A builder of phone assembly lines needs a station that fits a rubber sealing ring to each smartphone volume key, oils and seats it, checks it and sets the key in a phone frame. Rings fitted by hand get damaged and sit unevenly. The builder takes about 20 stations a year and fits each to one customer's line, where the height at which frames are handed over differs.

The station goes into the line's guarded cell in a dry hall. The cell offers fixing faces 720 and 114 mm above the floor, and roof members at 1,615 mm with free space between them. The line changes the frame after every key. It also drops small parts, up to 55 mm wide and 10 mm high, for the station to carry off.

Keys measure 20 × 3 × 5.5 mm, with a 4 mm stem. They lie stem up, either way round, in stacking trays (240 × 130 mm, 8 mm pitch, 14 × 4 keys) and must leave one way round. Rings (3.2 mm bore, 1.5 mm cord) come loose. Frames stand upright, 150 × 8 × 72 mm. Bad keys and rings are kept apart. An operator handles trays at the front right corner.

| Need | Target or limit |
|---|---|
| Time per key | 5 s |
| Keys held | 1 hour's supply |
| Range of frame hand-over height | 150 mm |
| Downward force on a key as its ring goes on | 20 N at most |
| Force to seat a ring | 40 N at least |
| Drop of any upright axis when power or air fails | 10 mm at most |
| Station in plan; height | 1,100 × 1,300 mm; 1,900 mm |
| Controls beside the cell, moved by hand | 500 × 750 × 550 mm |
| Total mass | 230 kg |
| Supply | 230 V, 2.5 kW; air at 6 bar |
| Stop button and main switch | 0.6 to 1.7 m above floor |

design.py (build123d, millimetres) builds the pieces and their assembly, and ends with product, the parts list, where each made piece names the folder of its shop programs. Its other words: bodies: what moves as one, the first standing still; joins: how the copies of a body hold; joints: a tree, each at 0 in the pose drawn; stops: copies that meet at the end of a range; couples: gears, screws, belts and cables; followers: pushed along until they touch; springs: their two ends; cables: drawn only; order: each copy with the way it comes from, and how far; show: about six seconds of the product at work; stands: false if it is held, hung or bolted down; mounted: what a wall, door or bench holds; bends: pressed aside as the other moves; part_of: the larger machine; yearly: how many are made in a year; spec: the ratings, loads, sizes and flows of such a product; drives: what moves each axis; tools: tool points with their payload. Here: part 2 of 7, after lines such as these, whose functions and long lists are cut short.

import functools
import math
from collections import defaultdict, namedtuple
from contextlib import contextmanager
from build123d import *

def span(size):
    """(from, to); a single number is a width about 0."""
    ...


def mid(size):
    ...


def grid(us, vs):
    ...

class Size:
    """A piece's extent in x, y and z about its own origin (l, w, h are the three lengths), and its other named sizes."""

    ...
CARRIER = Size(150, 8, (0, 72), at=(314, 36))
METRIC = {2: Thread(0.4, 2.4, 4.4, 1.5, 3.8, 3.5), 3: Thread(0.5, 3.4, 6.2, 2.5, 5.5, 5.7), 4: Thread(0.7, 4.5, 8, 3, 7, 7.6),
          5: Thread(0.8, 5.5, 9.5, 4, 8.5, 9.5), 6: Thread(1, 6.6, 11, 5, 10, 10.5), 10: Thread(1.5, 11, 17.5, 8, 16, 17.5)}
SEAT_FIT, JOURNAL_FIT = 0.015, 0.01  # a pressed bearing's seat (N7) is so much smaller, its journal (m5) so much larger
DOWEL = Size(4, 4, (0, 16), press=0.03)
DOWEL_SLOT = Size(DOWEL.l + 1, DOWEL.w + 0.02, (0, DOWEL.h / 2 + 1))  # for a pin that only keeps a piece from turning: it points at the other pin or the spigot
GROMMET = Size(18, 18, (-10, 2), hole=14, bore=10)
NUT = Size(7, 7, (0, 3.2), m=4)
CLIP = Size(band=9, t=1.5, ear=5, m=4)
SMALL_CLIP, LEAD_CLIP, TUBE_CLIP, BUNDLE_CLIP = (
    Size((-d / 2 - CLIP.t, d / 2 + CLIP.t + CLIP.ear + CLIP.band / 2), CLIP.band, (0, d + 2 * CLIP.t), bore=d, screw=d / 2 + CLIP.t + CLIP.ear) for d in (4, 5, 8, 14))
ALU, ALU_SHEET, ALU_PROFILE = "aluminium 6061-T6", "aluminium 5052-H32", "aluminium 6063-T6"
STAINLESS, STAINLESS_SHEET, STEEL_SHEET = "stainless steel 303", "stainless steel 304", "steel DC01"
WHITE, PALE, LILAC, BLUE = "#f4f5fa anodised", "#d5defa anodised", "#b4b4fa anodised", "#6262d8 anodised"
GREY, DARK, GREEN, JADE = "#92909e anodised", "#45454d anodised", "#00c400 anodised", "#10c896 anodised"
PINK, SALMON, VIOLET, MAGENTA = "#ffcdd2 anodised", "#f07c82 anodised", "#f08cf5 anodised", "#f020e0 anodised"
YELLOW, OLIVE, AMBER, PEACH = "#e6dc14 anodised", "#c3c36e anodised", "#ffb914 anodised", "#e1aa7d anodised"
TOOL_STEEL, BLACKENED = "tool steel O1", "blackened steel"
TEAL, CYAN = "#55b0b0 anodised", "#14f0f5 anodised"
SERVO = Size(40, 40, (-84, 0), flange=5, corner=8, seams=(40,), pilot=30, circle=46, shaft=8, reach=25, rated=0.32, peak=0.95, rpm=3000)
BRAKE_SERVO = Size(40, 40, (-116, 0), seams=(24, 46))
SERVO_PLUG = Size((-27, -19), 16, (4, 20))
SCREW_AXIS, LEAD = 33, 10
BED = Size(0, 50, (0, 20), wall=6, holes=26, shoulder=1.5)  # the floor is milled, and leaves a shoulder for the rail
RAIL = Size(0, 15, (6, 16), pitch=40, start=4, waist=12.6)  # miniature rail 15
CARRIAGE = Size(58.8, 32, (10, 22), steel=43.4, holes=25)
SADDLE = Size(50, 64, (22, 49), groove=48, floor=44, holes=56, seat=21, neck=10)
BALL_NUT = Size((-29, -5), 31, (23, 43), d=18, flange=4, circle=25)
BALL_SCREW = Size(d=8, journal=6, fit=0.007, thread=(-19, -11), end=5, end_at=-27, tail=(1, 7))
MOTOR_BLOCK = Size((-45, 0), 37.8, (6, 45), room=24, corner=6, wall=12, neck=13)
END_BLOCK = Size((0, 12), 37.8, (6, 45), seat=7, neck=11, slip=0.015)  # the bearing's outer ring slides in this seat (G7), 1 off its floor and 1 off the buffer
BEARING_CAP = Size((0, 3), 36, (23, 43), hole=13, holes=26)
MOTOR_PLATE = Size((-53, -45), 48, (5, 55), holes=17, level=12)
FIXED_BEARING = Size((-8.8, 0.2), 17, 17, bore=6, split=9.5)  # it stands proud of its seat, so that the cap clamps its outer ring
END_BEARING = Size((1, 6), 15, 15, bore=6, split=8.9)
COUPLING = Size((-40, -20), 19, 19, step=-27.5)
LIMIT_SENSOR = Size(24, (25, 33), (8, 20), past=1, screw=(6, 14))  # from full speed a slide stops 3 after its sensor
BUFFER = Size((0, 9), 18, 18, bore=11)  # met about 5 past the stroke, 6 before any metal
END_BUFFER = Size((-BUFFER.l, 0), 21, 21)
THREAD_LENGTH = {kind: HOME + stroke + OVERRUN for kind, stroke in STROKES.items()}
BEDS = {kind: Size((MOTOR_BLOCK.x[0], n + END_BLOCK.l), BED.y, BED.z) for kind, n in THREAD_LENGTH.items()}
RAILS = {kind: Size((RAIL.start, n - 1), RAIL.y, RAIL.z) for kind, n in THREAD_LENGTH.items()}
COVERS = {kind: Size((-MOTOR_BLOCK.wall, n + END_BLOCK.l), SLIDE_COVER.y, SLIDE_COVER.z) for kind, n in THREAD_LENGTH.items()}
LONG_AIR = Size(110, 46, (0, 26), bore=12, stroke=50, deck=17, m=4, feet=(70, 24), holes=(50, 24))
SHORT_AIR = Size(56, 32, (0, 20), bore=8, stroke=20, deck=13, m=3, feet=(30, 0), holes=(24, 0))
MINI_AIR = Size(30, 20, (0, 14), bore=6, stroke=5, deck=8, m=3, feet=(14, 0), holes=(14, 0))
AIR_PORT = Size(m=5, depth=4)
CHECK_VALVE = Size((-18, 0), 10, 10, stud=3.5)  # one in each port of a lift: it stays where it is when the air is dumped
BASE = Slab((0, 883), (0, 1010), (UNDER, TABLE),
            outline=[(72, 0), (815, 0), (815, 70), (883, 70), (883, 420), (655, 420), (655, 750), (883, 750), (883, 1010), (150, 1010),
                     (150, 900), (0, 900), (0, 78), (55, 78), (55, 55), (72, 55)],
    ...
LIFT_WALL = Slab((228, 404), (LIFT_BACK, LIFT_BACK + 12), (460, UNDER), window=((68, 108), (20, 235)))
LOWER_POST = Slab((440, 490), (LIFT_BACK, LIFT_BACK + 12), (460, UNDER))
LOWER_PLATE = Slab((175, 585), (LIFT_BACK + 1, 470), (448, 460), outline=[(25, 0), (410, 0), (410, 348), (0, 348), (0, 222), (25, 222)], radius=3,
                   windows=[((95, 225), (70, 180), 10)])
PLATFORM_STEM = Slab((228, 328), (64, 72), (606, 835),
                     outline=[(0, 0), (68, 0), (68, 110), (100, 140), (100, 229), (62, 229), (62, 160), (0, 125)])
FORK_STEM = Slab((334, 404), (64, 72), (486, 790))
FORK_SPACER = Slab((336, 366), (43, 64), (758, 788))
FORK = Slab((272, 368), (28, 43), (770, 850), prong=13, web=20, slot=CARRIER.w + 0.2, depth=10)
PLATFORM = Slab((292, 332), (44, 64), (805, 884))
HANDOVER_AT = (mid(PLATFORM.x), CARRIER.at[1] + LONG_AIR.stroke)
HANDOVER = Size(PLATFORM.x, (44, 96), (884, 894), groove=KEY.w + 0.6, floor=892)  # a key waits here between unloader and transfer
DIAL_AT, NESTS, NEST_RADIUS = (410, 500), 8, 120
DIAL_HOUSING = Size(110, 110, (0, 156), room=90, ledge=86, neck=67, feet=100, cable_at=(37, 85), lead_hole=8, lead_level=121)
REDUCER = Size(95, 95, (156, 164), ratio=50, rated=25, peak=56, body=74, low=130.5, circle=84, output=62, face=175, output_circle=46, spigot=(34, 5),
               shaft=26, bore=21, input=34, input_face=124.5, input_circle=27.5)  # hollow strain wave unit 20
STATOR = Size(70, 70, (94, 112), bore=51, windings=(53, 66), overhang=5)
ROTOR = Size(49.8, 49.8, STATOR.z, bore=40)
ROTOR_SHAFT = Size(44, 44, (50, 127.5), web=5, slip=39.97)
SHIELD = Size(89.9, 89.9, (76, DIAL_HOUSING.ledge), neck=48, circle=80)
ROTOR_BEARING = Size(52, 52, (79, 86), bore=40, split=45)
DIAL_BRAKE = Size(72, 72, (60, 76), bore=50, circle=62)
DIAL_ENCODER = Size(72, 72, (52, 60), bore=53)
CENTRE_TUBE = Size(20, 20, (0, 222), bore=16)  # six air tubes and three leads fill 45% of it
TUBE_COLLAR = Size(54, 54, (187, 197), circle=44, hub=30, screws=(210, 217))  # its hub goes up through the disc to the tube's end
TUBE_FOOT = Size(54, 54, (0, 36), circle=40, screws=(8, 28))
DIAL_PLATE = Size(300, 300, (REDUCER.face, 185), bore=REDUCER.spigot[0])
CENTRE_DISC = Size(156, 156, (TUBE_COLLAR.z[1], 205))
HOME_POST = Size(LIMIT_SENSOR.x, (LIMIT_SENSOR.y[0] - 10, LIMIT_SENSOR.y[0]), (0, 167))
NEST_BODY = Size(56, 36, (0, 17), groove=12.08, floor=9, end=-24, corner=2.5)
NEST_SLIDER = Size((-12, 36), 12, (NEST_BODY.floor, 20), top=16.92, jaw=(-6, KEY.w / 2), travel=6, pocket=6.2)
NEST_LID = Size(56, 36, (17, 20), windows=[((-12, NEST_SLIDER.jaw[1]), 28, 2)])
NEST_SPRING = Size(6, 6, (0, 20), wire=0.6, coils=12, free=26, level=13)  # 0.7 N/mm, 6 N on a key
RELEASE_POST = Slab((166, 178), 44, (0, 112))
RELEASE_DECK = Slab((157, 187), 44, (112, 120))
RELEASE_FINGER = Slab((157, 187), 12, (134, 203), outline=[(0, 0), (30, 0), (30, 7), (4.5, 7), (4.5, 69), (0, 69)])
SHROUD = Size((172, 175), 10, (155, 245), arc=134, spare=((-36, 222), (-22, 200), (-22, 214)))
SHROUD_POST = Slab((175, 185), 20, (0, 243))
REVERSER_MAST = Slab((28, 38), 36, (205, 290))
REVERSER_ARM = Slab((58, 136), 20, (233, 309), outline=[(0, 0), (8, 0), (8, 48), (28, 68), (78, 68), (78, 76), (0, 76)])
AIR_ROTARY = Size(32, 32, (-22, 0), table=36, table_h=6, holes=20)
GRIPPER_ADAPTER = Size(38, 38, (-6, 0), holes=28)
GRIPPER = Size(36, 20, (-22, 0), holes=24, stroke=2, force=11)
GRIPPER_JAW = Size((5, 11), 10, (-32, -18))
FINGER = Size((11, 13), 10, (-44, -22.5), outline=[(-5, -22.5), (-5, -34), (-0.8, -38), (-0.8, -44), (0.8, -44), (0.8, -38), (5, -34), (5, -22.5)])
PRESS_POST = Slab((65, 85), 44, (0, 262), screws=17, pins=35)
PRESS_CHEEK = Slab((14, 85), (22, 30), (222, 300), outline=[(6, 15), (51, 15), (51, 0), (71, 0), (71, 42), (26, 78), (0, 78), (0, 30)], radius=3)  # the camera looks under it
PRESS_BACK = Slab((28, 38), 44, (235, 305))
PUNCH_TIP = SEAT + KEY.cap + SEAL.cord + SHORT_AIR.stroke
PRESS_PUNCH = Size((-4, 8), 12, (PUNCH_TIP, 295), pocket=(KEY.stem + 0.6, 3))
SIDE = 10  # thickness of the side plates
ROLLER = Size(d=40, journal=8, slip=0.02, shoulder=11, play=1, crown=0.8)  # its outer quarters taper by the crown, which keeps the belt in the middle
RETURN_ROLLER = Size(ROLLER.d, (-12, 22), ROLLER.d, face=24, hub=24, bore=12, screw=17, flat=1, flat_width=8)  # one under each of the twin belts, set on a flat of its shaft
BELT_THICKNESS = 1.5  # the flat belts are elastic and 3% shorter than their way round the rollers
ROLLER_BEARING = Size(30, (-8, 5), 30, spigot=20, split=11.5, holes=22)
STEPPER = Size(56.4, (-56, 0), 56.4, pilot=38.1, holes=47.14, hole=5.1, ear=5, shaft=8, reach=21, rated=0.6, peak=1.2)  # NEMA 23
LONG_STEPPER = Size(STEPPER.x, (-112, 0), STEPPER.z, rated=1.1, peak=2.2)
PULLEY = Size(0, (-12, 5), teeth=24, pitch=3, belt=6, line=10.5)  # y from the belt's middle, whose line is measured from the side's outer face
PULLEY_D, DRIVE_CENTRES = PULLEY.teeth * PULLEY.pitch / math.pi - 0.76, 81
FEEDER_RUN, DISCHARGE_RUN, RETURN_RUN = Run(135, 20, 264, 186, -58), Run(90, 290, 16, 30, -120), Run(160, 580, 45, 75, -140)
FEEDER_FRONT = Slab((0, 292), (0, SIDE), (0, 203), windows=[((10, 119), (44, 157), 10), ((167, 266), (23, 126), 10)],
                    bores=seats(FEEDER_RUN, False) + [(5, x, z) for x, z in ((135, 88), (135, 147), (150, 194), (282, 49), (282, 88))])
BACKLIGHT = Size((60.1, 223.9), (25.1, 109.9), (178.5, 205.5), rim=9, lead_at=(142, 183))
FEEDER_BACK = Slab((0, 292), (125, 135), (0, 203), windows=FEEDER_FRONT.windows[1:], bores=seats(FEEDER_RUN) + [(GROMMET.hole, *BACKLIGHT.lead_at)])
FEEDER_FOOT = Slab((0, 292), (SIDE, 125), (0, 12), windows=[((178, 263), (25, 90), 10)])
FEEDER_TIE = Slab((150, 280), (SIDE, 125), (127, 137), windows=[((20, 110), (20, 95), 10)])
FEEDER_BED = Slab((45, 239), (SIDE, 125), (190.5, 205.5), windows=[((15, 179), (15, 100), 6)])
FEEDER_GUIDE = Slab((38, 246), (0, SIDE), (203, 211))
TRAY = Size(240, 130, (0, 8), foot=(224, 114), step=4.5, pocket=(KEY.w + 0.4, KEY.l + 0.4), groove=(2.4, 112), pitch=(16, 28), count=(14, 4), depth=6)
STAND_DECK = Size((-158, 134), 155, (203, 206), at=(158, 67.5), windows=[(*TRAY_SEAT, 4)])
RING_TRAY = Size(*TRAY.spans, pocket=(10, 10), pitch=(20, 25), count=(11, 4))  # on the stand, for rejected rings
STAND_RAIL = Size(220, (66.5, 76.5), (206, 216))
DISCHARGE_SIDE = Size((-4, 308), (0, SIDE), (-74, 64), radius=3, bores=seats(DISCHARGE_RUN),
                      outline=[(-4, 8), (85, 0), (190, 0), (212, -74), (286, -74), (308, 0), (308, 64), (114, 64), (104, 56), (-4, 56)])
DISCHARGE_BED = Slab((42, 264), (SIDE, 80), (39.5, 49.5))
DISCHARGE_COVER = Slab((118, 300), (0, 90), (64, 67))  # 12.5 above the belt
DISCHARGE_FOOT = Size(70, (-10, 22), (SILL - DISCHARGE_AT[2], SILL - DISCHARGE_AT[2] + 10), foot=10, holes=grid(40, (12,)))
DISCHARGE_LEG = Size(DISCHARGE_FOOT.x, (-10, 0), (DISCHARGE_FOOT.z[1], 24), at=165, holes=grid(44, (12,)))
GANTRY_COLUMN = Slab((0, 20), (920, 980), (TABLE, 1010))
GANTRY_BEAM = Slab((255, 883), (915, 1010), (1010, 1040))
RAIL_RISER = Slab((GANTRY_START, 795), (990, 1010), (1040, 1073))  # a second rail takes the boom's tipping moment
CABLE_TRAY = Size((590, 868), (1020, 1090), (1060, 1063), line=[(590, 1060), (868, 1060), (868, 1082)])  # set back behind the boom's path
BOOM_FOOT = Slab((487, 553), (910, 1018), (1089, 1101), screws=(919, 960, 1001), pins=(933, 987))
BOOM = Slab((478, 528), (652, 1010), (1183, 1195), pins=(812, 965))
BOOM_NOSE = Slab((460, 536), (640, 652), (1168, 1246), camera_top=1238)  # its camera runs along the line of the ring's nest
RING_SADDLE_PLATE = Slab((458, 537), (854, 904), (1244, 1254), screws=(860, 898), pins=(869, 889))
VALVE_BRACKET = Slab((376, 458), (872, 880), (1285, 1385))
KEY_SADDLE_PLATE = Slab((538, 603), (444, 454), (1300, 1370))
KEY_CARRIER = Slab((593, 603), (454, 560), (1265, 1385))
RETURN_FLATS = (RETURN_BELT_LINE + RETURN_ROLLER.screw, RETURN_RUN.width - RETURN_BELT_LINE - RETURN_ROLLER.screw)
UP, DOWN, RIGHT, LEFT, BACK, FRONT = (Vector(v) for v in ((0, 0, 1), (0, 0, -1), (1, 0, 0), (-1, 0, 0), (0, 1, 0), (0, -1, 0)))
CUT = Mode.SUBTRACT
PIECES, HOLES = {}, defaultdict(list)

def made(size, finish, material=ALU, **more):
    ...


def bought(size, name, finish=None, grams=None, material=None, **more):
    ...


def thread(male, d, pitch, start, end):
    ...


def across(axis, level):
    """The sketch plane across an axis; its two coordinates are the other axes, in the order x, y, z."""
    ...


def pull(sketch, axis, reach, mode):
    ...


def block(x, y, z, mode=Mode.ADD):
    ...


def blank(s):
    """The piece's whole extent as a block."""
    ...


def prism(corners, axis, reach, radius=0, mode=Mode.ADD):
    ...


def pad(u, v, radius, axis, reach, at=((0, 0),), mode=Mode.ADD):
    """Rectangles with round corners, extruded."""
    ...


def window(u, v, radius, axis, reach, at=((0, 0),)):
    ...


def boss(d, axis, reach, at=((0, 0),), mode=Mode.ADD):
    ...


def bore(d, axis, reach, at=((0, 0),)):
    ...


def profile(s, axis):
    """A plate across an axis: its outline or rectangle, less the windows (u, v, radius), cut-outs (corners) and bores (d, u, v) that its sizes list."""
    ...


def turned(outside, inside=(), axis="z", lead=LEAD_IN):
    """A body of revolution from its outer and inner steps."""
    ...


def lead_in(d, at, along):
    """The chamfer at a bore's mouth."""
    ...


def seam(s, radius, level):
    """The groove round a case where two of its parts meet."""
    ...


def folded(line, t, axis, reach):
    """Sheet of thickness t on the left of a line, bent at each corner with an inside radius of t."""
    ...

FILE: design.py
def screw_holes(maker):
    """Cuts the holes of all screws and pins that the layout puts through or into this piece."""
    tools = []
    for hole in HOLES[maker.title]:
        if hole.kind == "slot":
            with BuildSketch(Plane(hole.at, x_dir=hole.mate, z_dir=hole.along)) as sketch:
                SlotOverall(DOWEL_SLOT.l, DOWEL_SLOT.w)
            extrude(sketch.sketch, amount=hole.depth, dir=hole.along, mode=CUT)
            continue
        t, r, deep = METRIC[round(hole.m)], hole.m / 2, hole.depth
        core, drilled, head = r - t.pitch / 2, deep + 2 * t.pitch, 1.12 * hole.m
        line = {"clear": [(t.clear / 2, 0), (t.clear / 2, deep), (0, deep)],
                "sunk": [(t.bore / 2, 0), (t.bore / 2, hole.sink), (t.clear / 2, hole.sink), (t.clear / 2, deep), (0, deep)],
                "countersunk": [(head, 0), (t.clear / 2, head - t.clear / 2), (t.clear / 2, deep), (0, deep)],
                "tapped": [(r, 0), (r, deep), (0, deep)],
                "reamed": [(r, 0), (r, deep), (0, deep)],
                "socket": [(r, 0), (r, deep), (0, deep + 0.6 * r)],
                "blind": [(r, 0), (r, deep), (core, deep), (core, drilled), (0, drilled + 0.6 * core)]}[hole.kind]
        half = Face(Wire.make_polygon([(0, 0, 0), *((a, 0, b) for a, b in line)]))
        tools.append(Plane(hole.at, z_dir=hole.along) * Solid.revolve(half, 360, Axis.Z))
    if tools:
        add(tools, mode=CUT)


@functools.cache
def make_screw(head, m, length):
    t, tip = METRIC[m], 0.12 * m
    crown = {"Cap": [(m / 2, 0), (t.cap / 2, 0), (t.cap / 2, 0.9 * m), (0.45 * t.cap, m)],
             "Button": [(m / 2, 0), (t.button / 2, 0), (t.button / 2, 0.12 * m), (0.45 * m, 0.55 * m)],
             "Countersunk": [(m / 2, -0.62 * m), (1.12 * m, 0)]}[head]
    top, key = crown[-1][1], t.key if head == "Cap" else 0.62 * m
    with BuildPart() as part:
        with BuildSketch(Plane.XZ):
            Polygon((0, -length), (m / 2 - tip, -length), (m / 2, tip - length), *crown, (0, top), align=None)
        revolve(axis=Axis.Z)
        with BuildSketch(Plane.XY.offset(top)):
            RegularPolygon(key / 2, 6, major_radius=False)
        extrude(amount=-0.4 * m, mode=CUT)
    return part.part


@bought(NUT, "ISO4032 M4")
def make_nut():
    with BuildPart() as part:
        with BuildSketch():
            RegularPolygon(NUT.l / 2, 6, major_radius=False)
            Circle(NUT.m / 2, mode=CUT)
        extrude(amount=NUT.h)
    return part.part


@bought(GROMMET, "ribbed push-in grommet for a hole of 14, bore 10", "black rubber", 1, "rubber")
def make_grommet():
    s = GROMMET
    with BuildPart() as part:
        turned([(s.hole + 0.6, s.z[0], 0), (s.l, 0, s.z[1])], [(s.bore, *s.z)])
    return part.part


def p_clip(s):
    boss(s.h, "y", s.y, [(0, mid(s.z))])
    block((0, s.x[1]), s.y, (0, CLIP.t))
    bore(s.bore, "y", s.y, [(0, mid(s.z))])


@bought(SMALL_CLIP, "lined P-clip DIN 3016, 4 x 9", "zinc steel", 2, "steel")
def make_small_tube_clip():
    with BuildPart() as part:
        p_clip(SMALL_CLIP)
        screw_holes(make_small_tube_clip)
    return part.part


@bought(TUBE_CLIP, "lined P-clip DIN 3016, 8 x 9", "zinc steel", 3, "steel")
def make_tube_clip():
    with BuildPart() as part:
        p_clip(TUBE_CLIP)
        screw_holes(make_tube_clip)
    return part.part


@bought(BUNDLE_CLIP, "lined P-clip DIN 3016, 14 x 9", "zinc steel", 4, "steel")
def make_bundle_clip():
    with BuildPart() as part:
        p_clip(BUNDLE_CLIP)
        screw_holes(make_bundle_clip)
    return part.part


@bought(LEAD_CLIP, "weld-on stud M4 with nut and lined P-clip DIN 3016, 5 x 9", "zinc steel", 4, "steel")
def make_lead_clip():
    s = LEAD_CLIP
    with BuildPart() as part:
        p_clip(s)
        boss(NUT.l, "z", (0, CLIP.t + NUT.h), [(s.screw, 0)])
        boss(CLIP.m, "z", s.z, [(s.screw, 0)])
    return part.part


@functools.cache
def make_set_screw(m, length):
    with BuildPart() as part:
        turned([(m, -length, 0)])
        with BuildSketch():
            RegularPolygon(m / 4, 6, major_radius=False)
        extrude(amount=-m / 2, mode=CUT)
    return part.part


# ---- Servos and ball-screw slides
SERVO_NAME = "servo motor 40 flange, 48 V 100 W 3.5 A, 0.32 N m, 17 bit multi-turn absolute encoder without battery"
BRAKE_SERVO_NAME = SERVO_NAME + ", spring brake 24 V"
BALL_SCREW_NAME = "ball screw and nut 8 x 10, cut to length, 1.2 kN"
RAIL_NAME = "profile rail and carriage miniature 15, long, cut to length, 6.37 kN"
FIXED_BEARING_NAME = "double-row angular contact ball bearing 30/6-2RS, 6 x 17 x 9"


def servo_case(s):
    half, cut, tail = SERVO.l / 2, SERVO.corner, s.z[0]
    with BuildPart() as part:
        pad(SERVO.l, SERVO.w, 3, "z", (-SERVO.flange, 0))
        block(SERVO.l, SERVO.w - 2 * cut, s.z)
        block(SERVO.l - 2 * cut, SERVO.w, s.z)
        boss(SERVO.pilot - 0.02, "z", (0, 2.5))
        for level in s.seams:  # of the encoder's cap and the brake
            seam(s, 3, tail + level)
        block(SERVO_PLUG.x, SERVO_PLUG.y, (tail + SERVO_PLUG.z[0], tail + SERVO_PLUG.z[1]))  # keyed socket
        bore(SERVO.shaft + 0.1, "z", (-half, 2.5))
    return part.part


def servo_shaft():
    with BuildPart() as part:
        turned([(SERVO.shaft, 0.1 - SERVO.l / 2, SERVO.reach)])
    return part.part


@bought(SERVO, SERVO_NAME, "#dfe3f5 paint", 480, "aluminium")
def make_servo():
    with BuildPart() as part:
        add(servo_case(SERVO))
        screw_holes(make_servo)
    return part.part


@bought(SERVO, SERVO_NAME, "#f5ebb4 paint", 480, "aluminium")
def make_gantry_servo():
    with BuildPart() as part:
        add(servo_case(SERVO))
        screw_holes(make_gantry_servo)
    return part.part


@bought(SERVO, SERVO_NAME, "bright steel", 18, "steel")
def make_servo_shaft():
    return servo_shaft()


@bought(BRAKE_SERVO, BRAKE_SERVO_NAME, "#dfe3f5 paint", 690, "aluminium")
def make_brake_servo():
    with BuildPart() as part:
        add(servo_case(BRAKE_SERVO))
        screw_holes(make_brake_servo)
    return part.part


@bought(BRAKE_SERVO, BRAKE_SERVO_NAME, "bright steel", 18, "steel")
def make_brake_servo_shaft():
    return servo_shaft()


def channel(s):
    blank(s)
    block(s.x, BED.w - 2 * BED.wall, (BED.wall, BED.h), CUT)
    block((RAIL.start, s.x[1] - END_BLOCK.l - RAIL.start), (RAIL.y[1], RAIL.y[1] + BED.shoulder), (0, BED.wall + BED.shoulder))


def rail_bar(reach, play=0, mode=Mode.ADD):
    w, n, (z0, z1) = RAIL.w / 2 + play, RAIL.waist / 2 + play, RAIL.z
    side = [(w, z0), (w, z1 - 5.5), (n, z1 - 4.2), (n, z1 - 3.2), (w, z1 - 2), (w, z1 + play)]
    prism(side + [(-y, z) for y, z in side[::-1]], "x", reach, mode=mode)


def ball_screw(length):
    s, seat = BALL_SCREW, BALL_SCREW.journal + BALL_SCREW.fit
    shoulder, end = (length + v for v in s.tail)
    with BuildPart() as part:
        turned([(s.end, s.end_at, s.thread[0]), (s.journal, *s.thread), (seat, s.thread[1], FIXED_BEARING.x[1]), (s.d, FIXED_BEARING.x[1], shoulder), (seat, shoulder, end)], axis="x")
    return part.part


LOCK_THREAD = (BALL_SCREW.journal, 0.75, (BALL_SCREW.thread[0], 0, 0), (BALL_SCREW.thread[1], 0, 0))


@made(BEDS["lift"], GREY, ALU_PROFILE)
def make_lift_bed():
    with BuildPart() as part:
        channel(BEDS["lift"])
        screw_holes(make_lift_bed)
    return part.part


@made(COVERS["lift"], BLUE, ALU_SHEET)
def make_lift_cover():
    with BuildPart() as part:
        blank(COVERS["lift"])
        screw_holes(make_lift_cover)
    return part.part


@bought(RAILS["lift"], RAIL_NAME, "ground steel", 250, "bearing steel")
def make_lift_rail():
    with BuildPart() as part:
        rail_bar(RAILS["lift"].x)
        screw_holes(make_lift_rail)
    return part.part


@bought(BALL_SCREW, BALL_SCREW_NAME, "bright steel", 100, "bearing steel", threads=[thread(True, *LOCK_THREAD)])
def make_lift_ball_screw():
    return ball_screw(THREAD_LENGTH["lift"])


@made(BEDS["reach"], GREY, ALU_PROFILE)
def make_reach_bed():
    with BuildPart() as part:
        channel(BEDS["reach"])
        screw_holes(make_reach_bed)
    return part.part


@made(COVERS["reach"], WHITE, ALU_SHEET)
def make_reach_cover():
    with BuildPart() as part:
        blank(COVERS["reach"])
        screw_holes(make_reach_cover)
    return part.part


@bought(RAILS["reach"], RAIL_NAME, "ground steel", 325, "bearing steel")
def make_reach_rail():
    with BuildPart() as part:
        rail_bar(RAILS["reach"].x)
        screw_holes(make_reach_rail)
    return part.part


@bought(BALL_SCREW, BALL_SCREW_NAME, "bright steel", 128, "bearing steel", threads=[thread(True, *LOCK_THREAD)])
def make_reach_ball_screw():
    return ball_screw(THREAD_LENGTH["reach"])


@made(BEDS["gantry"], GREY, ALU_PROFILE)
def make_gantry_bed():
    with BuildPart() as part:
        channel(BEDS["gantry"])
        screw_holes(make_gantry_bed)
    return part.part


@made(COVERS["gantry"], GREY, ALU_SHEET)
def make_gantry_cover():
    with BuildPart() as part:
        blank(COVERS["gantry"])
        screw_holes(make_gantry_cover)
    return part.part


@bought(RAILS["gantry"], RAIL_NAME, "ground steel", 480, "bearing steel")
def make_gantry_rail():
    with BuildPart() as part:
        rail_bar(RAILS["gantry"].x)
        screw_holes(make_gantry_rail)
    return part.part


@bought(BALL_SCREW, BALL_SCREW_NAME, "bright steel", 186, "bearing steel", threads=[thread(True, *LOCK_THREAD)])
def make_gantry_ball_screw():
    return ball_screw(THREAD_LENGTH["gantry"])


@bought(CARRIAGE, RAIL_NAME, "ground steel", 92, "bearing steel")
def make_carriage():
    s = CARRIAGE
    with BuildPart() as part:
        block(s.steel, s.y, s.z)
        block(s.x, s.w - 1, (s.z[0], s.z[1] - 0.6))  # end caps with wipers
        rail_bar(s.x, 0.05, CUT)
        screw_holes(make_carriage)
    return part.part


@bought(BALL_NUT, BALL_SCREW_NAME, "grey steel", 45, "bearing steel")
def make_ball_nut():
    s, axis = BALL_NUT, [(0, SCREW_AXIS)]
    with BuildPart() as part:
        boss(s.w, "x", (s.x[0], s.x[0] + s.flange), axis)
        block(*s.spans, Mode.INTERSECT)
        boss(s.d - 0.03, "x", s.x, axis)
        bore(BALL_SCREW.d + 0.1, "x", s.x, axis)
        screw_holes(make_ball_nut)
    return part.part


@made(SADDLE, DARK)
def make_saddle():
    s = SADDLE
    with BuildPart() as part:
        blank(s)
        block(s.x, s.groove, (s.floor, s.z[1]), CUT)  # the cover runs through here
        bore(s.neck, "x", s.x, [(0, SCREW_AXIS)])
        bore(BALL_NUT.d, "x", (s.x[0], s.x[0] + s.seat), [(0, SCREW_AXIS)])
        lead_in(BALL_NUT.d, (s.x[0], 0, SCREW_AXIS), RIGHT)
        screw_holes(make_saddle)
    return part.part


@made(MOTOR_BLOCK, PALE)
def make_motor_block():
    s, axis = MOTOR_BLOCK, [(0, SCREW_AXIS)]
    with BuildPart() as part:
        blank(s)
        window((s.x[0] - 10, -s.wall), s.room, s.corner, "z", (SCREW_AXIS - s.room / 2, s.z[1]))  # room for the coupling
        bore(s.neck, "x", (-s.wall, 0), axis)
        bore(FIXED_BEARING.w, "x", FIXED_BEARING.x, axis)
        lead_in(FIXED_BEARING.w, (0, 0, SCREW_AXIS), LEFT)
        screw_holes(make_motor_block)
    return part.part


@made(END_BLOCK, GREY)
def make_end_block():
    s, axis = END_BLOCK, [(0, SCREW_AXIS)]
    with BuildPart() as part:
        blank(s)
        bore(s.neck, "x", s.x, axis)
        bore(END_BEARING.w + s.slip, "x", (0, s.seat), axis)
        lead_in(END_BEARING.w, (0, 0, SCREW_AXIS), RIGHT)
        screw_holes(make_end_block)
    return part.part


@made(BEARING_CAP, DARK)
def make_bearing_cap():
    with BuildPart() as part:
        blank(BEARING_CAP)
        bore(BEARING_CAP.hole, "x", BEARING_CAP.x, [(0, SCREW_AXIS)])
        screw_holes(make_bearing_cap)
    return part.part


@made(MOTOR_PLATE, OLIVE)
def make_motor_plate():
    s = MOTOR_PLATE
    with BuildPart() as part:
        blank(s)
        bore(SERVO.pilot, "x", s.x, [(0, SCREW_AXIS)])
        lead_in(SERVO.pilot, (s.x[0], 0, SCREW_AXIS), RIGHT)
        screw_holes(make_motor_plate)
    return part.part


def bearing_ring(s, outer, axis="x"):
    reach, d = s.spans["xyz".index(axis)], s.h if axis != "z" else s.l
    with BuildPart() as part:
        turned([(d if outer else s.split, *reach)], [(s.split + 0.1 if outer else s.bore, *reach)], axis, 0.2)
    return part.part


@bought(FIXED_BEARING, FIXED_BEARING_NAME, "bright steel", 8, "bearing steel")
def make_fixed_bearing_outer():
    return bearing_ring(FIXED_BEARING, True)


@bought(FIXED_BEARING, FIXED_BEARING_NAME, "bright steel", 3, "bearing steel")
def make_fixed_bearing_inner():
    return bearing_ring(FIXED_BEARING, False)


@bought(END_BEARING, "deep groove ball bearing 696-2Z, 6 x 15 x 5", "bright steel", 3, "bearing steel")
def make_end_bearing_outer():
    return bearing_ring(END_BEARING, True)


@bought(END_BEARING, "deep groove ball bearing 696-2Z, 6 x 15 x 5", "bright steel", 1, "bearing steel")
def make_end_bearing_inner():
    return bearing_ring(END_BEARING, False)


@bought(Size(), "bearing lock nut M6 x 0.75 with collar", "blackened steel", 4, "steel", threads=[thread(False, *LOCK_THREAD)])
def make_lock_nut():
    face, collar, body, flats = FIXED_BEARING.x[0], 4, 5, 10
    with BuildPart() as part:
        turned([(12, face - collar - body, face - collar), (8.5, face - collar, face)], [(BALL_SCREW.journal, face - collar - body, face)], "x", 0.2)
        block(50, flats, 20, Mode.INTERSECT)
    return part.part


@bought(COUPLING, "disc coupling 19 x 20 with clamp hubs, bores 5 and 8, 1 N m", "#e8b48c paint", 14, "aluminium")
def make_coupling():
    s, (x0, x1) = COUPLING, COUPLING.x
    with BuildPart() as part:
        turned([(s.w, x0, x0 + 8), (s.w - 4, x0 + 8, x1 - 8), (s.w, x1 - 8, x1)], [(SERVO.shaft, x0, s.step), (BALL_SCREW.end, s.step, x1)], "x")
    return part.part


@bought(LIMIT_SENSOR, "inductive proximity sensor, flat, 24 V PNP, 4 mm on all metals", "black plastic", 12, "PBT")
def make_limit_sensor():
    with BuildPart() as part:
        blank(LIMIT_SENSOR)
        screw_holes(make_limit_sensor)
    return part.part


@bought(BUFFER, "buffer ring 18 x 11 x 9, polyurethane 90 Shore A", "black rubber", 2, "polyurethane rubber")
def make_buffer():
    with BuildPart() as part:
        turned([(BUFFER.w, *BUFFER.x)], [(BUFFER.bore, *BUFFER.x)], "x")
    return part.part


@bought(END_BUFFER, "buffer ring 21 x 11 x 9, polyurethane 90 Shore A", "black rubber", 3, "polyurethane rubber")
def make_end_buffer():
    with BuildPart() as part:
        turned([(END_BUFFER.w, *END_BUFFER.x)], [(BUFFER.bore, *END_BUFFER.x)], "x")
    return part.part


# ---- Guided air slides
def air_body(s):
    nose = s.x[1] - s.h / 4
    block((s.x[0], nose - 0.1), s.y, (0, s.deck - 0.5))
    block((s.x[0], nose - 0.1), s.w / 3, (0, s.deck + 1))  # ball guide
    bore(AIR_PORT.m - METRIC[AIR_PORT.m].pitch, "x", (s.x[0], s.x[0] + AIR_PORT.depth), grid(s.w / 2, (s.deck / 2,)))


def air_table(s):
    block(s.x, s.y, (s.deck, s.h))
    block(s.x, s.w / 3 + 0.1, (s.deck, s.deck + 1.05), CUT)
    block((s.x[1] - s.h / 4, s.x[1]), s.y, (1, s.h))  # end plate on the piston rods


@bought(LONG_AIR, "air slide table, twin cylinder 12 x 50, with stroke adjusters and reed switches", "#eef0fa paint", 330, "aluminium")
def make_long_air_slide():
    with BuildPart() as part:
        air_body(LONG_AIR)
        screw_holes(make_long_air_slide)
    return part.part


@bought(LONG_AIR, "air slide table, twin cylinder 12 x 50, with stroke adjusters and reed switches", "#c4c6d4 paint", 150, "aluminium")
def make_long_air_table():
    with BuildPart() as part:
        air_table(LONG_AIR)
        screw_holes(make_long_air_table)
    return part.part


@bought(SHORT_AIR, "air slide table, twin cylinder 8 x 20, with stroke adjusters and reed switches", "#20d8dc paint", 90, "aluminium")
def make_short_air_slide():
    with BuildPart() as part:
        air_body(SHORT_AIR)
        screw_holes(make_short_air_slide)
    return part.part


@bought(SHORT_AIR, "air slide table, twin cylinder 8 x 20, with stroke adjusters and reed switches", "#c4c6d4 paint", 45, "aluminium")
def make_short_air_table():
    with BuildPart() as part:
        air_table(SHORT_AIR)
        screw_holes(make_short_air_table)
    return part.part


@bought(MINI_AIR, "air slide table, twin cylinder 6 x 5, with stroke adjusters and reed switches", "#c8cde0 paint", 22, "aluminium")
def make_mini_air_slide():
    with BuildPart() as part:
        air_body(MINI_AIR)
        screw_holes(make_mini_air_slide)
    return part.part


@bought(MINI_AIR, "air slide table, twin cylinder 6 x 5, with stroke adjusters and reed switches", "#c4c6d4 paint", 12, "aluminium")
def make_mini_air_table():
    with BuildPart() as part:
        air_table(MINI_AIR)
        screw_holes(make_mini_air_table)
    return part.part


@bought(CHECK_VALVE, "pilot-operated check valve with flow control, M5, for tube 4", "nickel", 9, "brass",
        threads=[thread(True, AIR_PORT.m, METRIC[AIR_PORT.m].pitch, (0, 0, 0), (CHECK_VALVE.stud, 0, 0))])
def make_pilot_check_valve():
    s = CHECK_VALVE
    with BuildPart() as part:
        turned([(s.w - 2, s.x[0], s.x[0] + 5), (s.w, s.x[0] + 5, 0), (AIR_PORT.m, 0, s.stud)], axis="x")
    return part.part


# ---- Base plate and lifts
@made(BASE, WHITE)
def make_base_plate():
    s, through = BASE, (0, BASE.h)
    with BuildPart() as part:
        prism(s.outline, "z", through, 3)
        for x, y, radius in s.openings:
            window(x, y, radius, "z", through)
        bore(s.spare_d, "z", through, s.spare)
        bore(CENTRE_TUBE.bore, "z", through, [DIAL_AT])
        bore(GROMMET.hole, "z", through, [(DIAL_AT[0], DIAL_AT[1] - r) for r in DIAL_HOUSING.cable_at])
        screw_holes(make_base_plate)
    return part.part


@made(LIFT_WALL, GREY)
def make_lift_wall():
    with BuildPart() as part:
        blank(LIFT_WALL)
        window(*LIFT_WALL.window, 8, "y", (0, LIFT_WALL.w))
        screw_holes(make_lift_wall)
    return part.part


@made(LOWER_POST, GREY)
def make_lower_post():
    with BuildPart() as part:
        blank(LOWER_POST)
        screw_holes(make_lower_post)
    return part.part


@made(FORK_STEM, GREY)
def make_fork_stem():
    with BuildPart() as part:
        blank(FORK_STEM)
        screw_holes(make_fork_stem)
    return part.part

@made(FORK_SPACER, GREY)
def make_fork_spacer():
    with BuildPart() as part:
        blank(FORK_SPACER)
        screw_holes(make_fork_spacer)
    return part.part


@made(PLATFORM, OLIVE)
def make_platform():
    with BuildPart() as part:
        blank(PLATFORM)
        screw_holes(make_platform)
    return part.part


@made(LOWER_PLATE, LILAC)
def make_lower_plate():
    with BuildPart() as part:
        profile(LOWER_PLATE, "z")
        screw_holes(make_lower_plate)
    return part.part


@made(PLATFORM_STEM, GREY)
def make_platform_stem():
    with BuildPart() as part:
        profile(PLATFORM_STEM, "y")
        screw_holes(make_platform_stem)
    return part.part


@made(FORK, BLUE)
def make_fork():
    s = FORK
    with BuildPart() as part:
        blank(s)
        window((s.prong, s.l - s.prong), (s.web, s.h + 10), 4, "y", (0, s.w))
        with Locations((0, CARRIER.at[1] - s.y[0], 0)):  # the carrier stands in this slot
            block((0, s.l), s.slot, (s.h - s.depth, s.h), CUT)
        screw_holes(make_fork)
    return part.part


@made(HANDOVER, OLIVE)
def make_handover():
    s = HANDOVER
    with BuildPart() as part:
        blank(s)
        with Locations((0, HANDOVER_AT[1], 0)):
            block(s.x, s.groove, (s.floor, s.z[1]), CUT)
        screw_holes(make_handover)
    return part.part


# ---- Dial
REDUCER_NAME = "sealed hollow-shaft strain wave reducer with crossed roller output, size 20, ratio 50, 25 N m"
DIAL_MOTOR_NAME = "potted frameless servo motor, stack 70 by 18, 48 V 8.2 A, 1.25 N m"
DIAL_BRAKE_NAME = "hollow spring-applied brake 1.5 N m, 24 V 10 W, bore 40"
DIAL_ENCODER_NAME = "hollow absolute encoder, ring and reader, bore 40, 18 bit"
ROTARY_NAME = "air rotary table, vane 10, 180 degrees, 0.3 N m"
GRIPPER_NAME = "parallel gripper air cylinder, bore 10, 11 N a jaw"


@bought(DOWEL, "ISO2338 4x16")
def make_dowel_pin():
    with BuildPart() as part:
        turned([(DOWEL.l, *DOWEL.z)])
    return part.part


@made(DIAL_HOUSING, PALE)
def make_dial_housing():
    s, seat = DIAL_HOUSING, REDUCER.low - 2.5
    with BuildPart() as part:
        turned([(s.l, *s.z)], [(s.room, 0, s.ledge), (s.neck, s.ledge, STATOR.z[0]), (STATOR.l + 0.04, STATOR.z[0], seat), (REDUCER.body, seat, s.h)])
        bore(s.lead_hole, "y", (s.y[0], 0), [(0, s.lead_level)])  # motor leads
        screw_holes(make_dial_housing)
    return part.part


@bought(REDUCER, REDUCER_NAME, "grey steel", 938, "alloy steel")
def make_reducer_housing():
    s, (seat, top) = REDUCER, REDUCER.z
    with BuildPart() as part:
        turned([(s.body, s.low, seat), (s.l, seat, top), (s.body, top, s.face - 1)], [(s.shaft + 0.9, s.low, seat + 2), (s.output + 0.9, seat + 2, s.face - 1)])
        screw_holes(make_reducer_housing)
    return part.part


@bought(REDUCER, REDUCER_NAME, "bright steel", 276, "bearing steel")
def make_reducer_output():
    s, low, top = REDUCER, REDUCER.z[0] + 2.3, REDUCER.face + REDUCER.spigot[1]
    with BuildPart() as part:
        turned([(s.output, low, s.face), (s.spigot[0] - 0.02, s.face, top)], [(s.shaft + 0.9, low, top)])
        screw_holes(make_reducer_output)
    return part.part


@bought(REDUCER, REDUCER_NAME, "bright steel", 120, "alloy steel")
def make_reducer_input():
    s = REDUCER
    with BuildPart() as part:
        turned([(s.input, s.input_face, s.low - 0.4), (s.shaft, s.low - 0.4, s.face + 1)], [(s.bore, s.input_face, s.face + 1)])
        screw_holes(make_reducer_input)
    return part.part


@bought(STATOR, DIAL_MOTOR_NAME, "copper", 273, "laminated silicon steel")
def make_dial_stator():
    s, (z0, z1), (inner, outer) = STATOR, STATOR.z, STATOR.windings
    with BuildPart() as part:
        turned([(outer, z0 - s.overhang, z0), (s.l, z0, z1), (outer, z1, z1 + s.overhang)],
               [(inner, z0 - s.overhang, z0), (s.bore, z0, z1), (inner, z1, z1 + s.overhang)])
    return part.part


@bought(ROTOR, DIAL_MOTOR_NAME, "nickel", 100, "steel ring with neodymium magnets")
def make_dial_rotor():
    with BuildPart() as part:
        turned([(ROTOR.l, *ROTOR.z)], [(ROTOR.bore + 0.04, *ROTOR.z)])
    return part.part


@made(ROTOR_SHAFT, "bright steel", STAINLESS)
def make_rotor_shaft():
    s, (z0, z1), face, seat = ROTOR_SHAFT, ROTOR_SHAFT.z, REDUCER.input_face, ROTOR_BEARING.z[0]
    with BuildPart() as part:
        turned([(s.slip, z0, seat), (ROTOR_BEARING.bore + JOURNAL_FIT, seat, ROTOR.z[1]), (s.l, ROTOR.z[1], z1)],
               [(REDUCER.input, z0, face - s.web), (REDUCER.bore, face - s.web, face), (REDUCER.input, face, z1)])
        screw_holes(make_rotor_shaft)
    return part.part


@made(SHIELD, PALE)
def make_bearing_shield():
    s, b = SHIELD, ROTOR_BEARING
    with BuildPart() as part:
        turned([(s.l, *s.z)], [(s.neck, s.z[0], b.z[0]), (b.l - SEAT_FIT, *b.z)])
        screw_holes(make_bearing_shield)
    return part.part


@bought(ROTOR_BEARING, "deep groove ball bearing 6808-2RS, 40 x 52 x 7", "bright steel", 20, "bearing steel")
def make_rotor_bearing_outer():
    return bearing_ring(ROTOR_BEARING, True, "z")


@bought(ROTOR_BEARING, "deep groove ball bearing 6808-2RS, 40 x 52 x 7", "bright steel", 13, "bearing steel")
def make_rotor_bearing_inner():
    return bearing_ring(ROTOR_BEARING, False, "z")


@bought(DIAL_BRAKE, DIAL_BRAKE_NAME, "blackened steel", 210, "steel")
def make_dial_brake():
    with BuildPart() as part:
        turned([(DIAL_BRAKE.l, *DIAL_BRAKE.z)], [(DIAL_BRAKE.bore, *DIAL_BRAKE.z)])
        screw_holes(make_dial_brake)
    return part.part


@bought(DIAL_BRAKE, DIAL_BRAKE_NAME, "bright steel", 55, "steel")
def make_dial_brake_hub():
    z0, z1 = DIAL_BRAKE.z
    with BuildPart() as part:
        turned([(DIAL_BRAKE.bore - 0.5, z0 + 2, z1 - 2)], [(ROTOR.bore, z0 + 2, z1 - 2)])
    return part.part


@bought(DIAL_ENCODER, DIAL_ENCODER_NAME, "green plastic", 25, "FR4")
def make_encoder_reader():
    with BuildPart() as part:
        turned([(DIAL_ENCODER.l, *DIAL_ENCODER.z)], [(DIAL_ENCODER.bore, *DIAL_ENCODER.z)])
        screw_holes(make_encoder_reader)
    return part.part


@bought(DIAL_ENCODER, DIAL_ENCODER_NAME, "blackened steel", 35, "steel")
def make_encoder_ring():
    z0, z1 = DIAL_ENCODER.z
    with BuildPart() as part:
        turned([(DIAL_ENCODER.bore - 1, z0, z1 - 2)], [(ROTOR.bore, z0, z1 - 2)])
    return part.part


@made(CENTRE_TUBE, "bright steel", STAINLESS_SHEET)
def make_centre_tube():
    with BuildPart() as part:
        turned([(CENTRE_TUBE.l, *CENTRE_TUBE.z)], [(CENTRE_TUBE.bore, *CENTRE_TUBE.z)], lead=0)
        screw_holes(make_centre_tube)
    return part.part


@made(TUBE_COLLAR, PALE)
def make_tube_collar():
    s, top = TUBE_COLLAR, CENTRE_TUBE.h
    with BuildPart() as part:
        turned([(s.l, *s.z), (s.hub - 0.03, s.z[1], top)], [(CENTRE_TUBE.l + 0.05, s.z[0], top)])
        screw_holes(make_tube_collar)
    return part.part


@made(TUBE_FOOT, PALE)
def make_tube_foot():
    with BuildPart() as part:
        turned([(TUBE_FOOT.l, *TUBE_FOOT.z)], [(CENTRE_TUBE.l + 0.05, *TUBE_FOOT.z)])
        screw_holes(make_tube_foot)
    return part.part


@made(DIAL_PLATE, "#6e6e72 anodised")
def make_dial_plate():
    with BuildPart() as part:
        boss(DIAL_PLATE.l, "z", DIAL_PLATE.z)
        bore(DIAL_PLATE.bore, "z", DIAL_PLATE.z)
        lead_in(DIAL_PLATE.bore, (0, 0, DIAL_PLATE.z[0]), UP)
        screw_holes(make_dial_plate)
    return part.part


@made(CENTRE_DISC, WHITE)
def make_centre_disc():
    with BuildPart() as part:
        boss(CENTRE_DISC.l, "z", CENTRE_DISC.z)
        bore(TUBE_COLLAR.hub, "z", CENTRE_DISC.z)
        lead_in(TUBE_COLLAR.hub, (0, 0, CENTRE_DISC.z[0]), UP)
        screw_holes(make_centre_disc)
    return part.part


@made(HOME_POST, PALE)
def make_home_post():
    with BuildPart() as part:
        blank(HOME_POST)
        screw_holes(make_home_post)
    return part.part


@made(NEST_BODY, DARK)
def make_nest_body():
    s = NEST_BODY
    with BuildPart() as part:
        blank(s)
        window((s.end, s.l), s.groove, s.corner, "z", (s.floor, s.h))
        screw_holes(make_nest_body)
    return part.part


@made(NEST_SLIDER, "brass", "brass C360")
def make_nest_slider():
    s = NEST_SLIDER
    with BuildPart() as part:
        block(s.x, s.y, (s.z[0], s.top))
        block(s.jaw, s.y, s.z)
        bore(s.pocket, "x", (s.x[0], NEST_BODY.end + NEST_SPRING.h), [(0, NEST_SPRING.level)])
    return part.part


@made(NEST_LID, "bright steel", STAINLESS_SHEET)
def make_nest_lid():
    with BuildPart() as part:
        profile(NEST_LID, "z")
        screw_holes(make_nest_lid)
    return part.part


@made(NEST_SPRING, "bright steel", "spring steel")
def make_nest_spring():
    s = NEST_SPRING
    with BuildPart() as part:
        turned([(s.l, *s.z)], [(s.l - 2 * s.wire, *s.z)], lead=0)
    return part.part


@made(SHROUD, DARK, ALU_SHEET)
def make_shroud():
    s = SHROUD
    with BuildPart() as part:
        with BuildSketch(Plane.XZ.rotated((0, 0, -s.arc / 2))):
            with Locations((mid(s.x), mid(s.z))):
                Rectangle(s.l, s.h)
        revolve(axis=Axis.Z, revolution_arc=s.arc)
        screw_holes(make_shroud)
    return part.part


@made(RELEASE_POST, PALE)
def make_release_post():
    with BuildPart() as part:
        blank(RELEASE_POST)
        screw_holes(make_release_post)
    return part.part


@made(RELEASE_DECK, WHITE)
def make_release_deck():
    with BuildPart() as part:
        blank(RELEASE_DECK)
        screw_holes(make_release_deck)
    return part.part


@made(SHROUD_POST, PALE)
def make_shroud_post():
    with BuildPart() as part:
        blank(SHROUD_POST)
        screw_holes(make_shroud_post)
    return part.part


@made(REVERSER_MAST, CYAN)
def make_reverser_mast():
    with BuildPart() as part:
        blank(REVERSER_MAST)
        screw_holes(make_reverser_mast)
    return part.part


@made(PRESS_POST, PINK)
def make_press_post():
    with BuildPart() as part:
        blank(PRESS_POST)
        screw_holes(make_press_post)
    return part.part


@made(PRESS_BACK, TEAL)
def make_press_back():
    with BuildPart() as part:
        blank(PRESS_BACK)
        screw_holes(make_press_back)
    return part.part


@made(RELEASE_FINGER, PALE)
def make_release_finger():
    with BuildPart() as part:
        profile(RELEASE_FINGER, "y")
        screw_holes(make_release_finger)
    return part.part


@made(REVERSER_ARM, MAGENTA)
def make_reverser_arm():
    with BuildPart() as part:
        profile(REVERSER_ARM, "y")
        screw_holes(make_reverser_arm)
    return part.part


@made(PRESS_CHEEK, SALMON)
def make_press_cheek():
    with BuildPart() as part:
        profile(PRESS_CHEEK, "y")
        screw_holes(make_press_cheek)
    return part.part


@made(PRESS_PUNCH, BLACKENED, TOOL_STEEL)
def make_press_punch():
    d, depth = PRESS_PUNCH.pocket
    with BuildPart() as part:
        blank(PRESS_PUNCH)
        bore(d, "z", (PUNCH_TIP, PUNCH_TIP + depth))  # takes the stem
        screw_holes(make_press_punch)
    return part.part


@bought(AIR_ROTARY, ROTARY_NAME, "#eef0fa paint", 70, "aluminium")
def make_air_rotary():
    s = AIR_ROTARY
    with BuildPart() as part:
        pad(s.x, s.y, 5, "z", s.z)
        bore(8.1, "z", (s.z[0], mid(s.z)))
        screw_holes(make_air_rotary)
    return part.part


@bought(AIR_ROTARY, ROTARY_NAME, "bright steel", 20, "aluminium")
def make_air_rotary_table():
    s = AIR_ROTARY
    with BuildPart() as part:
        turned([(s.table, s.z[0] - s.table_h, s.z[0] - 0.1), (8, s.z[0] - 0.1, mid(s.z) - 0.1)])
        screw_holes(make_air_rotary_table)
    return part.part


@made(GRIPPER_ADAPTER, VIOLET)
def make_gripper_adapter():
    with BuildPart() as part:
        boss(GRIPPER_ADAPTER.l, "z", GRIPPER_ADAPTER.z)
        screw_holes(make_gripper_adapter)
    return part.part


@bought(GRIPPER, GRIPPER_NAME, "#c8cde0 paint", 45, "aluminium")
def make_gripper():
    with BuildPart() as part:
        blank(GRIPPER)
        block(GRIPPER.l - 8, GRIPPER_JAW.w + 0.1, (GRIPPER.z[0], GRIPPER_JAW.z[1] + 0.05), CUT)
        screw_holes(make_gripper)
    return part.part


@bought(GRIPPER_JAW, GRIPPER_NAME, "bright steel", 6, "steel")
def make_gripper_jaw():
    with BuildPart() as part:
        blank(GRIPPER_JAW)
        screw_holes(make_gripper_jaw)
    return part.part


@made(FINGER, "bright steel", STAINLESS_SHEET)
def make_finger():
    with BuildPart() as part:
        profile(FINGER, "x")
        screw_holes(make_finger)
    return part.part


# ---- Belt units
STEPPER_NAME = "stepper motor NEMA 23 x 56, 1.2 N m, 2.8 A, shaft 8"
LONG_STEPPER_NAME = "stepper motor NEMA 23 x 112 with encoder, 2.2 N m, 4 A, shaft 8"
ROLLER_BEARING_NAME = "ball bearing 688-2RS in a square flanged housing 30"
PULLEY_NAME = "timing pulley HTD 3M, 24 teeth, for a belt of 6, bore 8, clamp hub"


def crowned(a, b):
    """The steps of a roller's face from a to b."""
    end, quarter = ROLLER.d - ROLLER.crown, (b - a) // 4
    return [(end, a), (ROLLER.d, a + quarter, b - quarter), (end, b)]


def roller(run, driven, bare=False):
    """A crowned roller, or the bare shaft for two short ones, between its journals; a driven one reaches out to its pulley."""
    s, inset = ROLLER, -ROLLER_BEARING.y[0]
    a, b, out = SIDE + s.play, run.width - SIDE - s.play, PULLEY.line - PULLEY.y[0] if driven else ROLLER_BEARING.y[1]
    turned([(s.journal - s.slip, -ROLLER_BEARING.y[1], inset), (s.shoulder, inset, a), *([(RETURN_ROLLER.bore - s.slip, a, b)] if bare else crowned(a, b)),
            (s.shoulder, b, run.width - inset), (s.journal - s.slip, run.width - inset, run.width + out)], axis="y")
    for y in RETURN_FLATS * bare:
        with Locations((0, y, 0)):
            block(RETURN_ROLLER.bore, RETURN_ROLLER.flat_width, (RETURN_ROLLER.bore / 2 - RETURN_ROLLER.flat, s.d), CUT)


def loop(first, second, level, d, thickness, reach):
    """An endless belt round two wheels."""
    with BuildSketch(across("y", reach[0])) as sketch:
        with Locations(((first + second) / 2, level)):
            SlotCenterToCenter(abs(second - first), d + 2 * thickness)
            SlotCenterToCenter(abs(second - first), d, mode=CUT)
    pull(sketch, "y", reach, Mode.ADD)


def flat_belt(run, reach):
    loop(run.drive, run.idler, run.level, ROLLER.d, BELT_THICKNESS, reach)


def leg(s):
    """An upright with a foot."""
    (y0, y1), (z0, z1) = s.y, s.z
    prism([(y0, z0), (y1, z0), (y1, z0 + s.foot), (y0 + s.stem, z0 + s.foot), (y0 + s.stem, z1), (y0, z1)], "x", s.x)


@made(ROLLER, "#ff8c14 anodised")
def make_feeder_roller():
    with BuildPart() as part:
        roller(FEEDER_RUN, driven=True)
    return part.part


@made(ROLLER, "#ff8c14 anodised")
def make_feeder_idler():
    with BuildPart() as part:
        roller(FEEDER_RUN, driven=False)
    return part.part


@made(ROLLER, "#ff8c14 anodised")
def make_discharge_roller():
    with BuildPart() as part:
        roller(DISCHARGE_RUN, driven=True)
    return part.part


@made(ROLLER, "#ff8c14 anodised")
def make_discharge_idler():
    with BuildPart() as part:
        roller(DISCHARGE_RUN, driven=False)
    return part.part


@made(RETURN_ROLLER, GREY)
def make_return_roller():
    s = RETURN_ROLLER
    with BuildPart() as part:
        turned([(ROLLER.d - ROLLER.crown, s.y[0], s.y[0] + 1), *crowned(*span(s.face))[1:], (s.hub, s.face / 2, s.y[1])], [(s.bore, *s.y)], "y")
        screw_holes(make_return_roller)
    return part.part


@made(ROLLER, "bright steel", STAINLESS)
def make_return_drive_shaft():
    with BuildPart() as part:
        roller(RETURN_RUN, driven=True, bare=True)
    return part.part


@made(ROLLER, "bright steel", STAINLESS)
def make_return_idler_shaft():
    with BuildPart() as part:
        roller(RETURN_RUN, driven=False, bare=True)
    return part.part


@bought(Size(), "endless elastic flat belt, translucent polyurethane, 110 x 1.5 x 596", "#ffd2d7 rubber", 120, "polyurethane rubber")
def make_feeder_belt():
    with BuildPart() as part:
        flat_belt(FEEDER_RUN, (SIDE + 2.5, FEEDER_RUN.width - SIDE - 2.5))
    return part.part


@bought(Size(), "endless elastic flat belt, polyurethane, 65 x 1.5 x 654", "#0ae10a rubber", 80, "polyurethane rubber")
def make_discharge_belt():
    with BuildPart() as part:
        flat_belt(DISCHARGE_RUN, (SIDE + 2.5, DISCHARGE_RUN.width - SIDE - 2.5))
    return part.part


@bought(ROLLER_BEARING, ROLLER_BEARING_NAME, "#8c6464 paint", 28, "steel")
def make_roller_bearing_housing():
    s = ROLLER_BEARING
    with BuildPart() as part:
        pad(s.x, s.z, 4, "y", (0, s.y[1]))
        boss(s.spigot, "y", s.y)
        bore(s.split + 0.1, "y", s.y)
        screw_holes(make_roller_bearing_housing)
    return part.part


@bought(ROLLER_BEARING, ROLLER_BEARING_NAME, "bright steel", 5, "bearing steel")
def make_roller_bearing_inner():
    with BuildPart() as part:
        turned([(ROLLER_BEARING.split, *ROLLER_BEARING.y)], [(ROLLER.journal, *ROLLER_BEARING.y)], "y", 0.2)
    return part.part


def stepper_case(s):
    pad(s.x, s.z, 4, "y", s.y)
    window(20, 20, 5, "y", (s.y[0], -STEPPER.ear), grid(STEPPER.holes + 10, STEPPER.holes + 10))  # room for the screws behind the ears
    bore(STEPPER.hole, "y", s.y, grid(STEPPER.holes, STEPPER.holes))
    boss(STEPPER.pilot, "y", (0, 1.6))
    bore(STEPPER.shaft + 0.1, "y", (-30, 1.6))


@bought(STEPPER, STEPPER_NAME, "black paint", 680, "steel")
def make_stepper():
    with BuildPart() as part:
        stepper_case(STEPPER)
        screw_holes(make_stepper)
    return part.part


@bought(STEPPER, STEPPER_NAME, "bright steel", 24, "steel")
def make_stepper_shaft():
    with BuildPart() as part:
        turned([(STEPPER.shaft, -29.9, STEPPER.reach)], axis="y")
    return part.part


@bought(LONG_STEPPER, LONG_STEPPER_NAME, "black paint", 1250, "steel")
def make_long_stepper():
    with BuildPart() as part:
        stepper_case(LONG_STEPPER)
        screw_holes(make_long_stepper)
    return part.part


@bought(LONG_STEPPER, LONG_STEPPER_NAME, "bright steel", 24, "steel")
def make_long_stepper_shaft():
    with BuildPart() as part:
        turned([(STEPPER.shaft, -29.9, STEPPER.reach)], axis="y")
    return part.part


@bought(PULLEY, PULLEY_NAME, "#ebc8f0 paint", 16, "aluminium")
def make_pulley():
    (y0, y1), (a, b) = PULLEY.y, span(PULLEY.belt)
    with BuildPart() as part:
        turned([(PULLEY_D - 2, y0, a - 2), (PULLEY_D + 5, a - 2, a - 0.5), (PULLEY_D, a - 0.5, b + 0.5), (PULLEY_D + 5, b + 0.5, y1)], [(ROLLER.journal, y0, y1)], "y")
    return part.part


@bought(Size(), "timing belt HTD 234-3M-6", "black rubber", 4, "rubber")
def make_timing_belt():
    with BuildPart() as part:
        loop(0, DRIVE_CENTRES, 0, PULLEY_D, 1.5, span(PULLEY.belt))
    return part.part


@bought(BACKLIGHT, "LED backlight panel 164 x 85, 24 V 8 W", "white plastic", 330, "acrylic")
def make_backlight():
    s = BACKLIGHT
    with BuildPart() as part:
        pad(s.x, s.y, 6, "z", s.z)
        pad((s.x[0] - s.rim - 3, s.x[1] + s.rim + 3), s.y, 3, "z", (s.z[0], FEEDER_BED.z[0]))
        screw_holes(make_backlight)
    return part.part


def pocketed_tray(s):
    pad(*TRAY.foot, 4, "z", s.z)
    chamfer(edges().group_by(Axis.Z)[0], 1.5)
    pad(s.x, s.y, 4, "z", (TRAY.step, s.h))
    with BuildSketch(Plane.XY.offset(s.h - TRAY.depth)) as pockets:
        with GridLocations(*s.pitch, *s.count):
            Rectangle(*s.pocket)
        if hasattr(s, "groove"):
            with GridLocations(*s.pitch, s.count[0], 1):
                Rectangle(*s.groove)
    pull(pockets, "z", (0, TRAY.depth), CUT)


@bought(TRAY, "key tray 240 x 130, 56 locating pockets, conductive", "#141418 plastic", 180, "PS", prop=True)
def make_tray():
    with BuildPart() as part:
        pocketed_tray(TRAY)
    return part.part


@bought(RING_TRAY, "ring tray 240 x 130, 44 pockets, conductive", "#141418 plastic", 190, "PS", prop=True)
def make_ring_tray():
    with BuildPart() as part:
        pocketed_tray(RING_TRAY)
    return part.part


@made(DISCHARGE_LEG, GREY)
def make_discharge_leg():
    with BuildPart() as part:
        blank(DISCHARGE_LEG)
        screw_holes(make_discharge_leg)
    return part.part


@made(DISCHARGE_FOOT, GREY)
def make_discharge_foot():
    with BuildPart() as part:
        blank(DISCHARGE_FOOT)
        screw_holes(make_discharge_foot)
    return part.part


@made(FEEDER_GUIDE, WHITE)
def make_feeder_guide():
    with BuildPart() as part:
        blank(FEEDER_GUIDE)
        screw_holes(make_feeder_guide)
    return part.part


@made(STAND_RAIL, AMBER)
def make_stand_rail():
    with BuildPart() as part:
        blank(STAND_RAIL)
        screw_holes(make_stand_rail)
    return part.part


@made(DISCHARGE_BED, GREY)
def make_discharge_bed():
    with BuildPart() as part:
        blank(DISCHARGE_BED)
        screw_holes(make_discharge_bed)
    return part.part


@made(DISCHARGE_COVER, CYAN)
def make_discharge_cover():
    with BuildPart() as part:
        blank(DISCHARGE_COVER)
        screw_holes(make_discharge_cover)
    return part.part


@made(STAND_DECK, WHITE)
def make_stand_deck():
    with BuildPart() as part:
        profile(STAND_DECK, "z")
        screw_holes(make_stand_deck)
    return part.part


@made(FEEDER_FRONT, GREEN)
def make_feeder_front():
    with BuildPart() as part:
        profile(FEEDER_FRONT, "y")
        screw_holes(make_feeder_front)
    return part.part


@made(FEEDER_BACK, GREEN)
def make_feeder_back():
    with BuildPart() as part:
        profile(FEEDER_BACK, "y")
        screw_holes(make_feeder_back)
    return part.part


@made(FEEDER_FOOT, GREEN)
def make_feeder_foot():
    with BuildPart() as part:
        profile(FEEDER_FOOT, "z")
        screw_holes(make_feeder_foot)
    return part.part


@made(FEEDER_TIE, GREEN)
def make_feeder_tie():
    with BuildPart() as part:
        profile(FEEDER_TIE, "z")
        screw_holes(make_feeder_tie)
    return part.part


@made(FEEDER_BED, WHITE)
def make_feeder_bed():
    with BuildPart() as part:
        profile(FEEDER_BED, "z")
        screw_holes(make_feeder_bed)
    return part.part


@made(DISCHARGE_SIDE, GREY)
def make_discharge_side():
    with BuildPart() as part:
        profile(DISCHARGE_SIDE, "y")
        screw_holes(make_discharge_side)
    return part.part


# ---- Gantry, wide hanger and heads
GEARBOX_NAME = "planetary gearbox 42, 5 to 1, 9 N m, backlash 3 arcmin, clamp hub for a shaft of 8"


@made(GANTRY_COLUMN, PEACH)
def make_gantry_column():
    with BuildPart() as part:
        blank(GANTRY_COLUMN)
        screw_holes(make_gantry_column)
    return part.part


@made(GANTRY_BEAM, PEACH)
def make_gantry_beam():
    with BuildPart() as part:
        blank(GANTRY_BEAM)
        screw_holes(make_gantry_beam)
    return part.part


@made(RAIL_RISER, PALE)
def make_rail_riser():
    with BuildPart() as part:
        blank(RAIL_RISER)
        screw_holes(make_rail_riser)
    return part.part


@made(CABLE_TRAY, CYAN, ALU_SHEET)
def make_cable_tray():
    with BuildPart() as part:
        folded(CABLE_TRAY.line, CABLE_TRAY.h, "y", CABLE_TRAY.y)
        screw_holes(make_cable_tray)
    return part.part


@made(BOOM_FOOT, DARK)
def make_boom_foot():
    with BuildPart() as part:
        blank(BOOM_FOOT)
        screw_holes(make_boom_foot)
    return part.part


@made(BOOM, DARK)
def make_boom():
    with BuildPart() as part:
        blank(BOOM)
        screw_holes(make_boom)
    return part.part


@made(BOOM_NOSE, YELLOW)
def make_boom_nose():
    with BuildPart() as part:
        blank(BOOM_NOSE)
        screw_holes(make_boom_nose)
    return part.part


@made(RING_SADDLE_PLATE, PINK)
def make_ring_saddle_plate():
    with BuildPart() as part:
        blank(RING_SADDLE_PLATE)
        screw_holes(make_ring_saddle_plate)
    return part.part


@made(VALVE_BRACKET, PINK)
def make_valve_bracket():
    with BuildPart() as part:
        blank(VALVE_BRACKET)
        screw_holes(make_valve_bracket)
    return part.part


@made(KEY_SADDLE_PLATE, WHITE)
def make_key_saddle_plate():
    with BuildPart() as part:
        blank(KEY_SADDLE_PLATE)
        screw_holes(make_key_saddle_plate)
    return part.part


@made(KEY_CARRIER, YELLOW)
def make_key_carrier():
    with BuildPart() as part:
        blank(KEY_CARRIER)
        screw_holes(make_key_carrier)
    return part.part
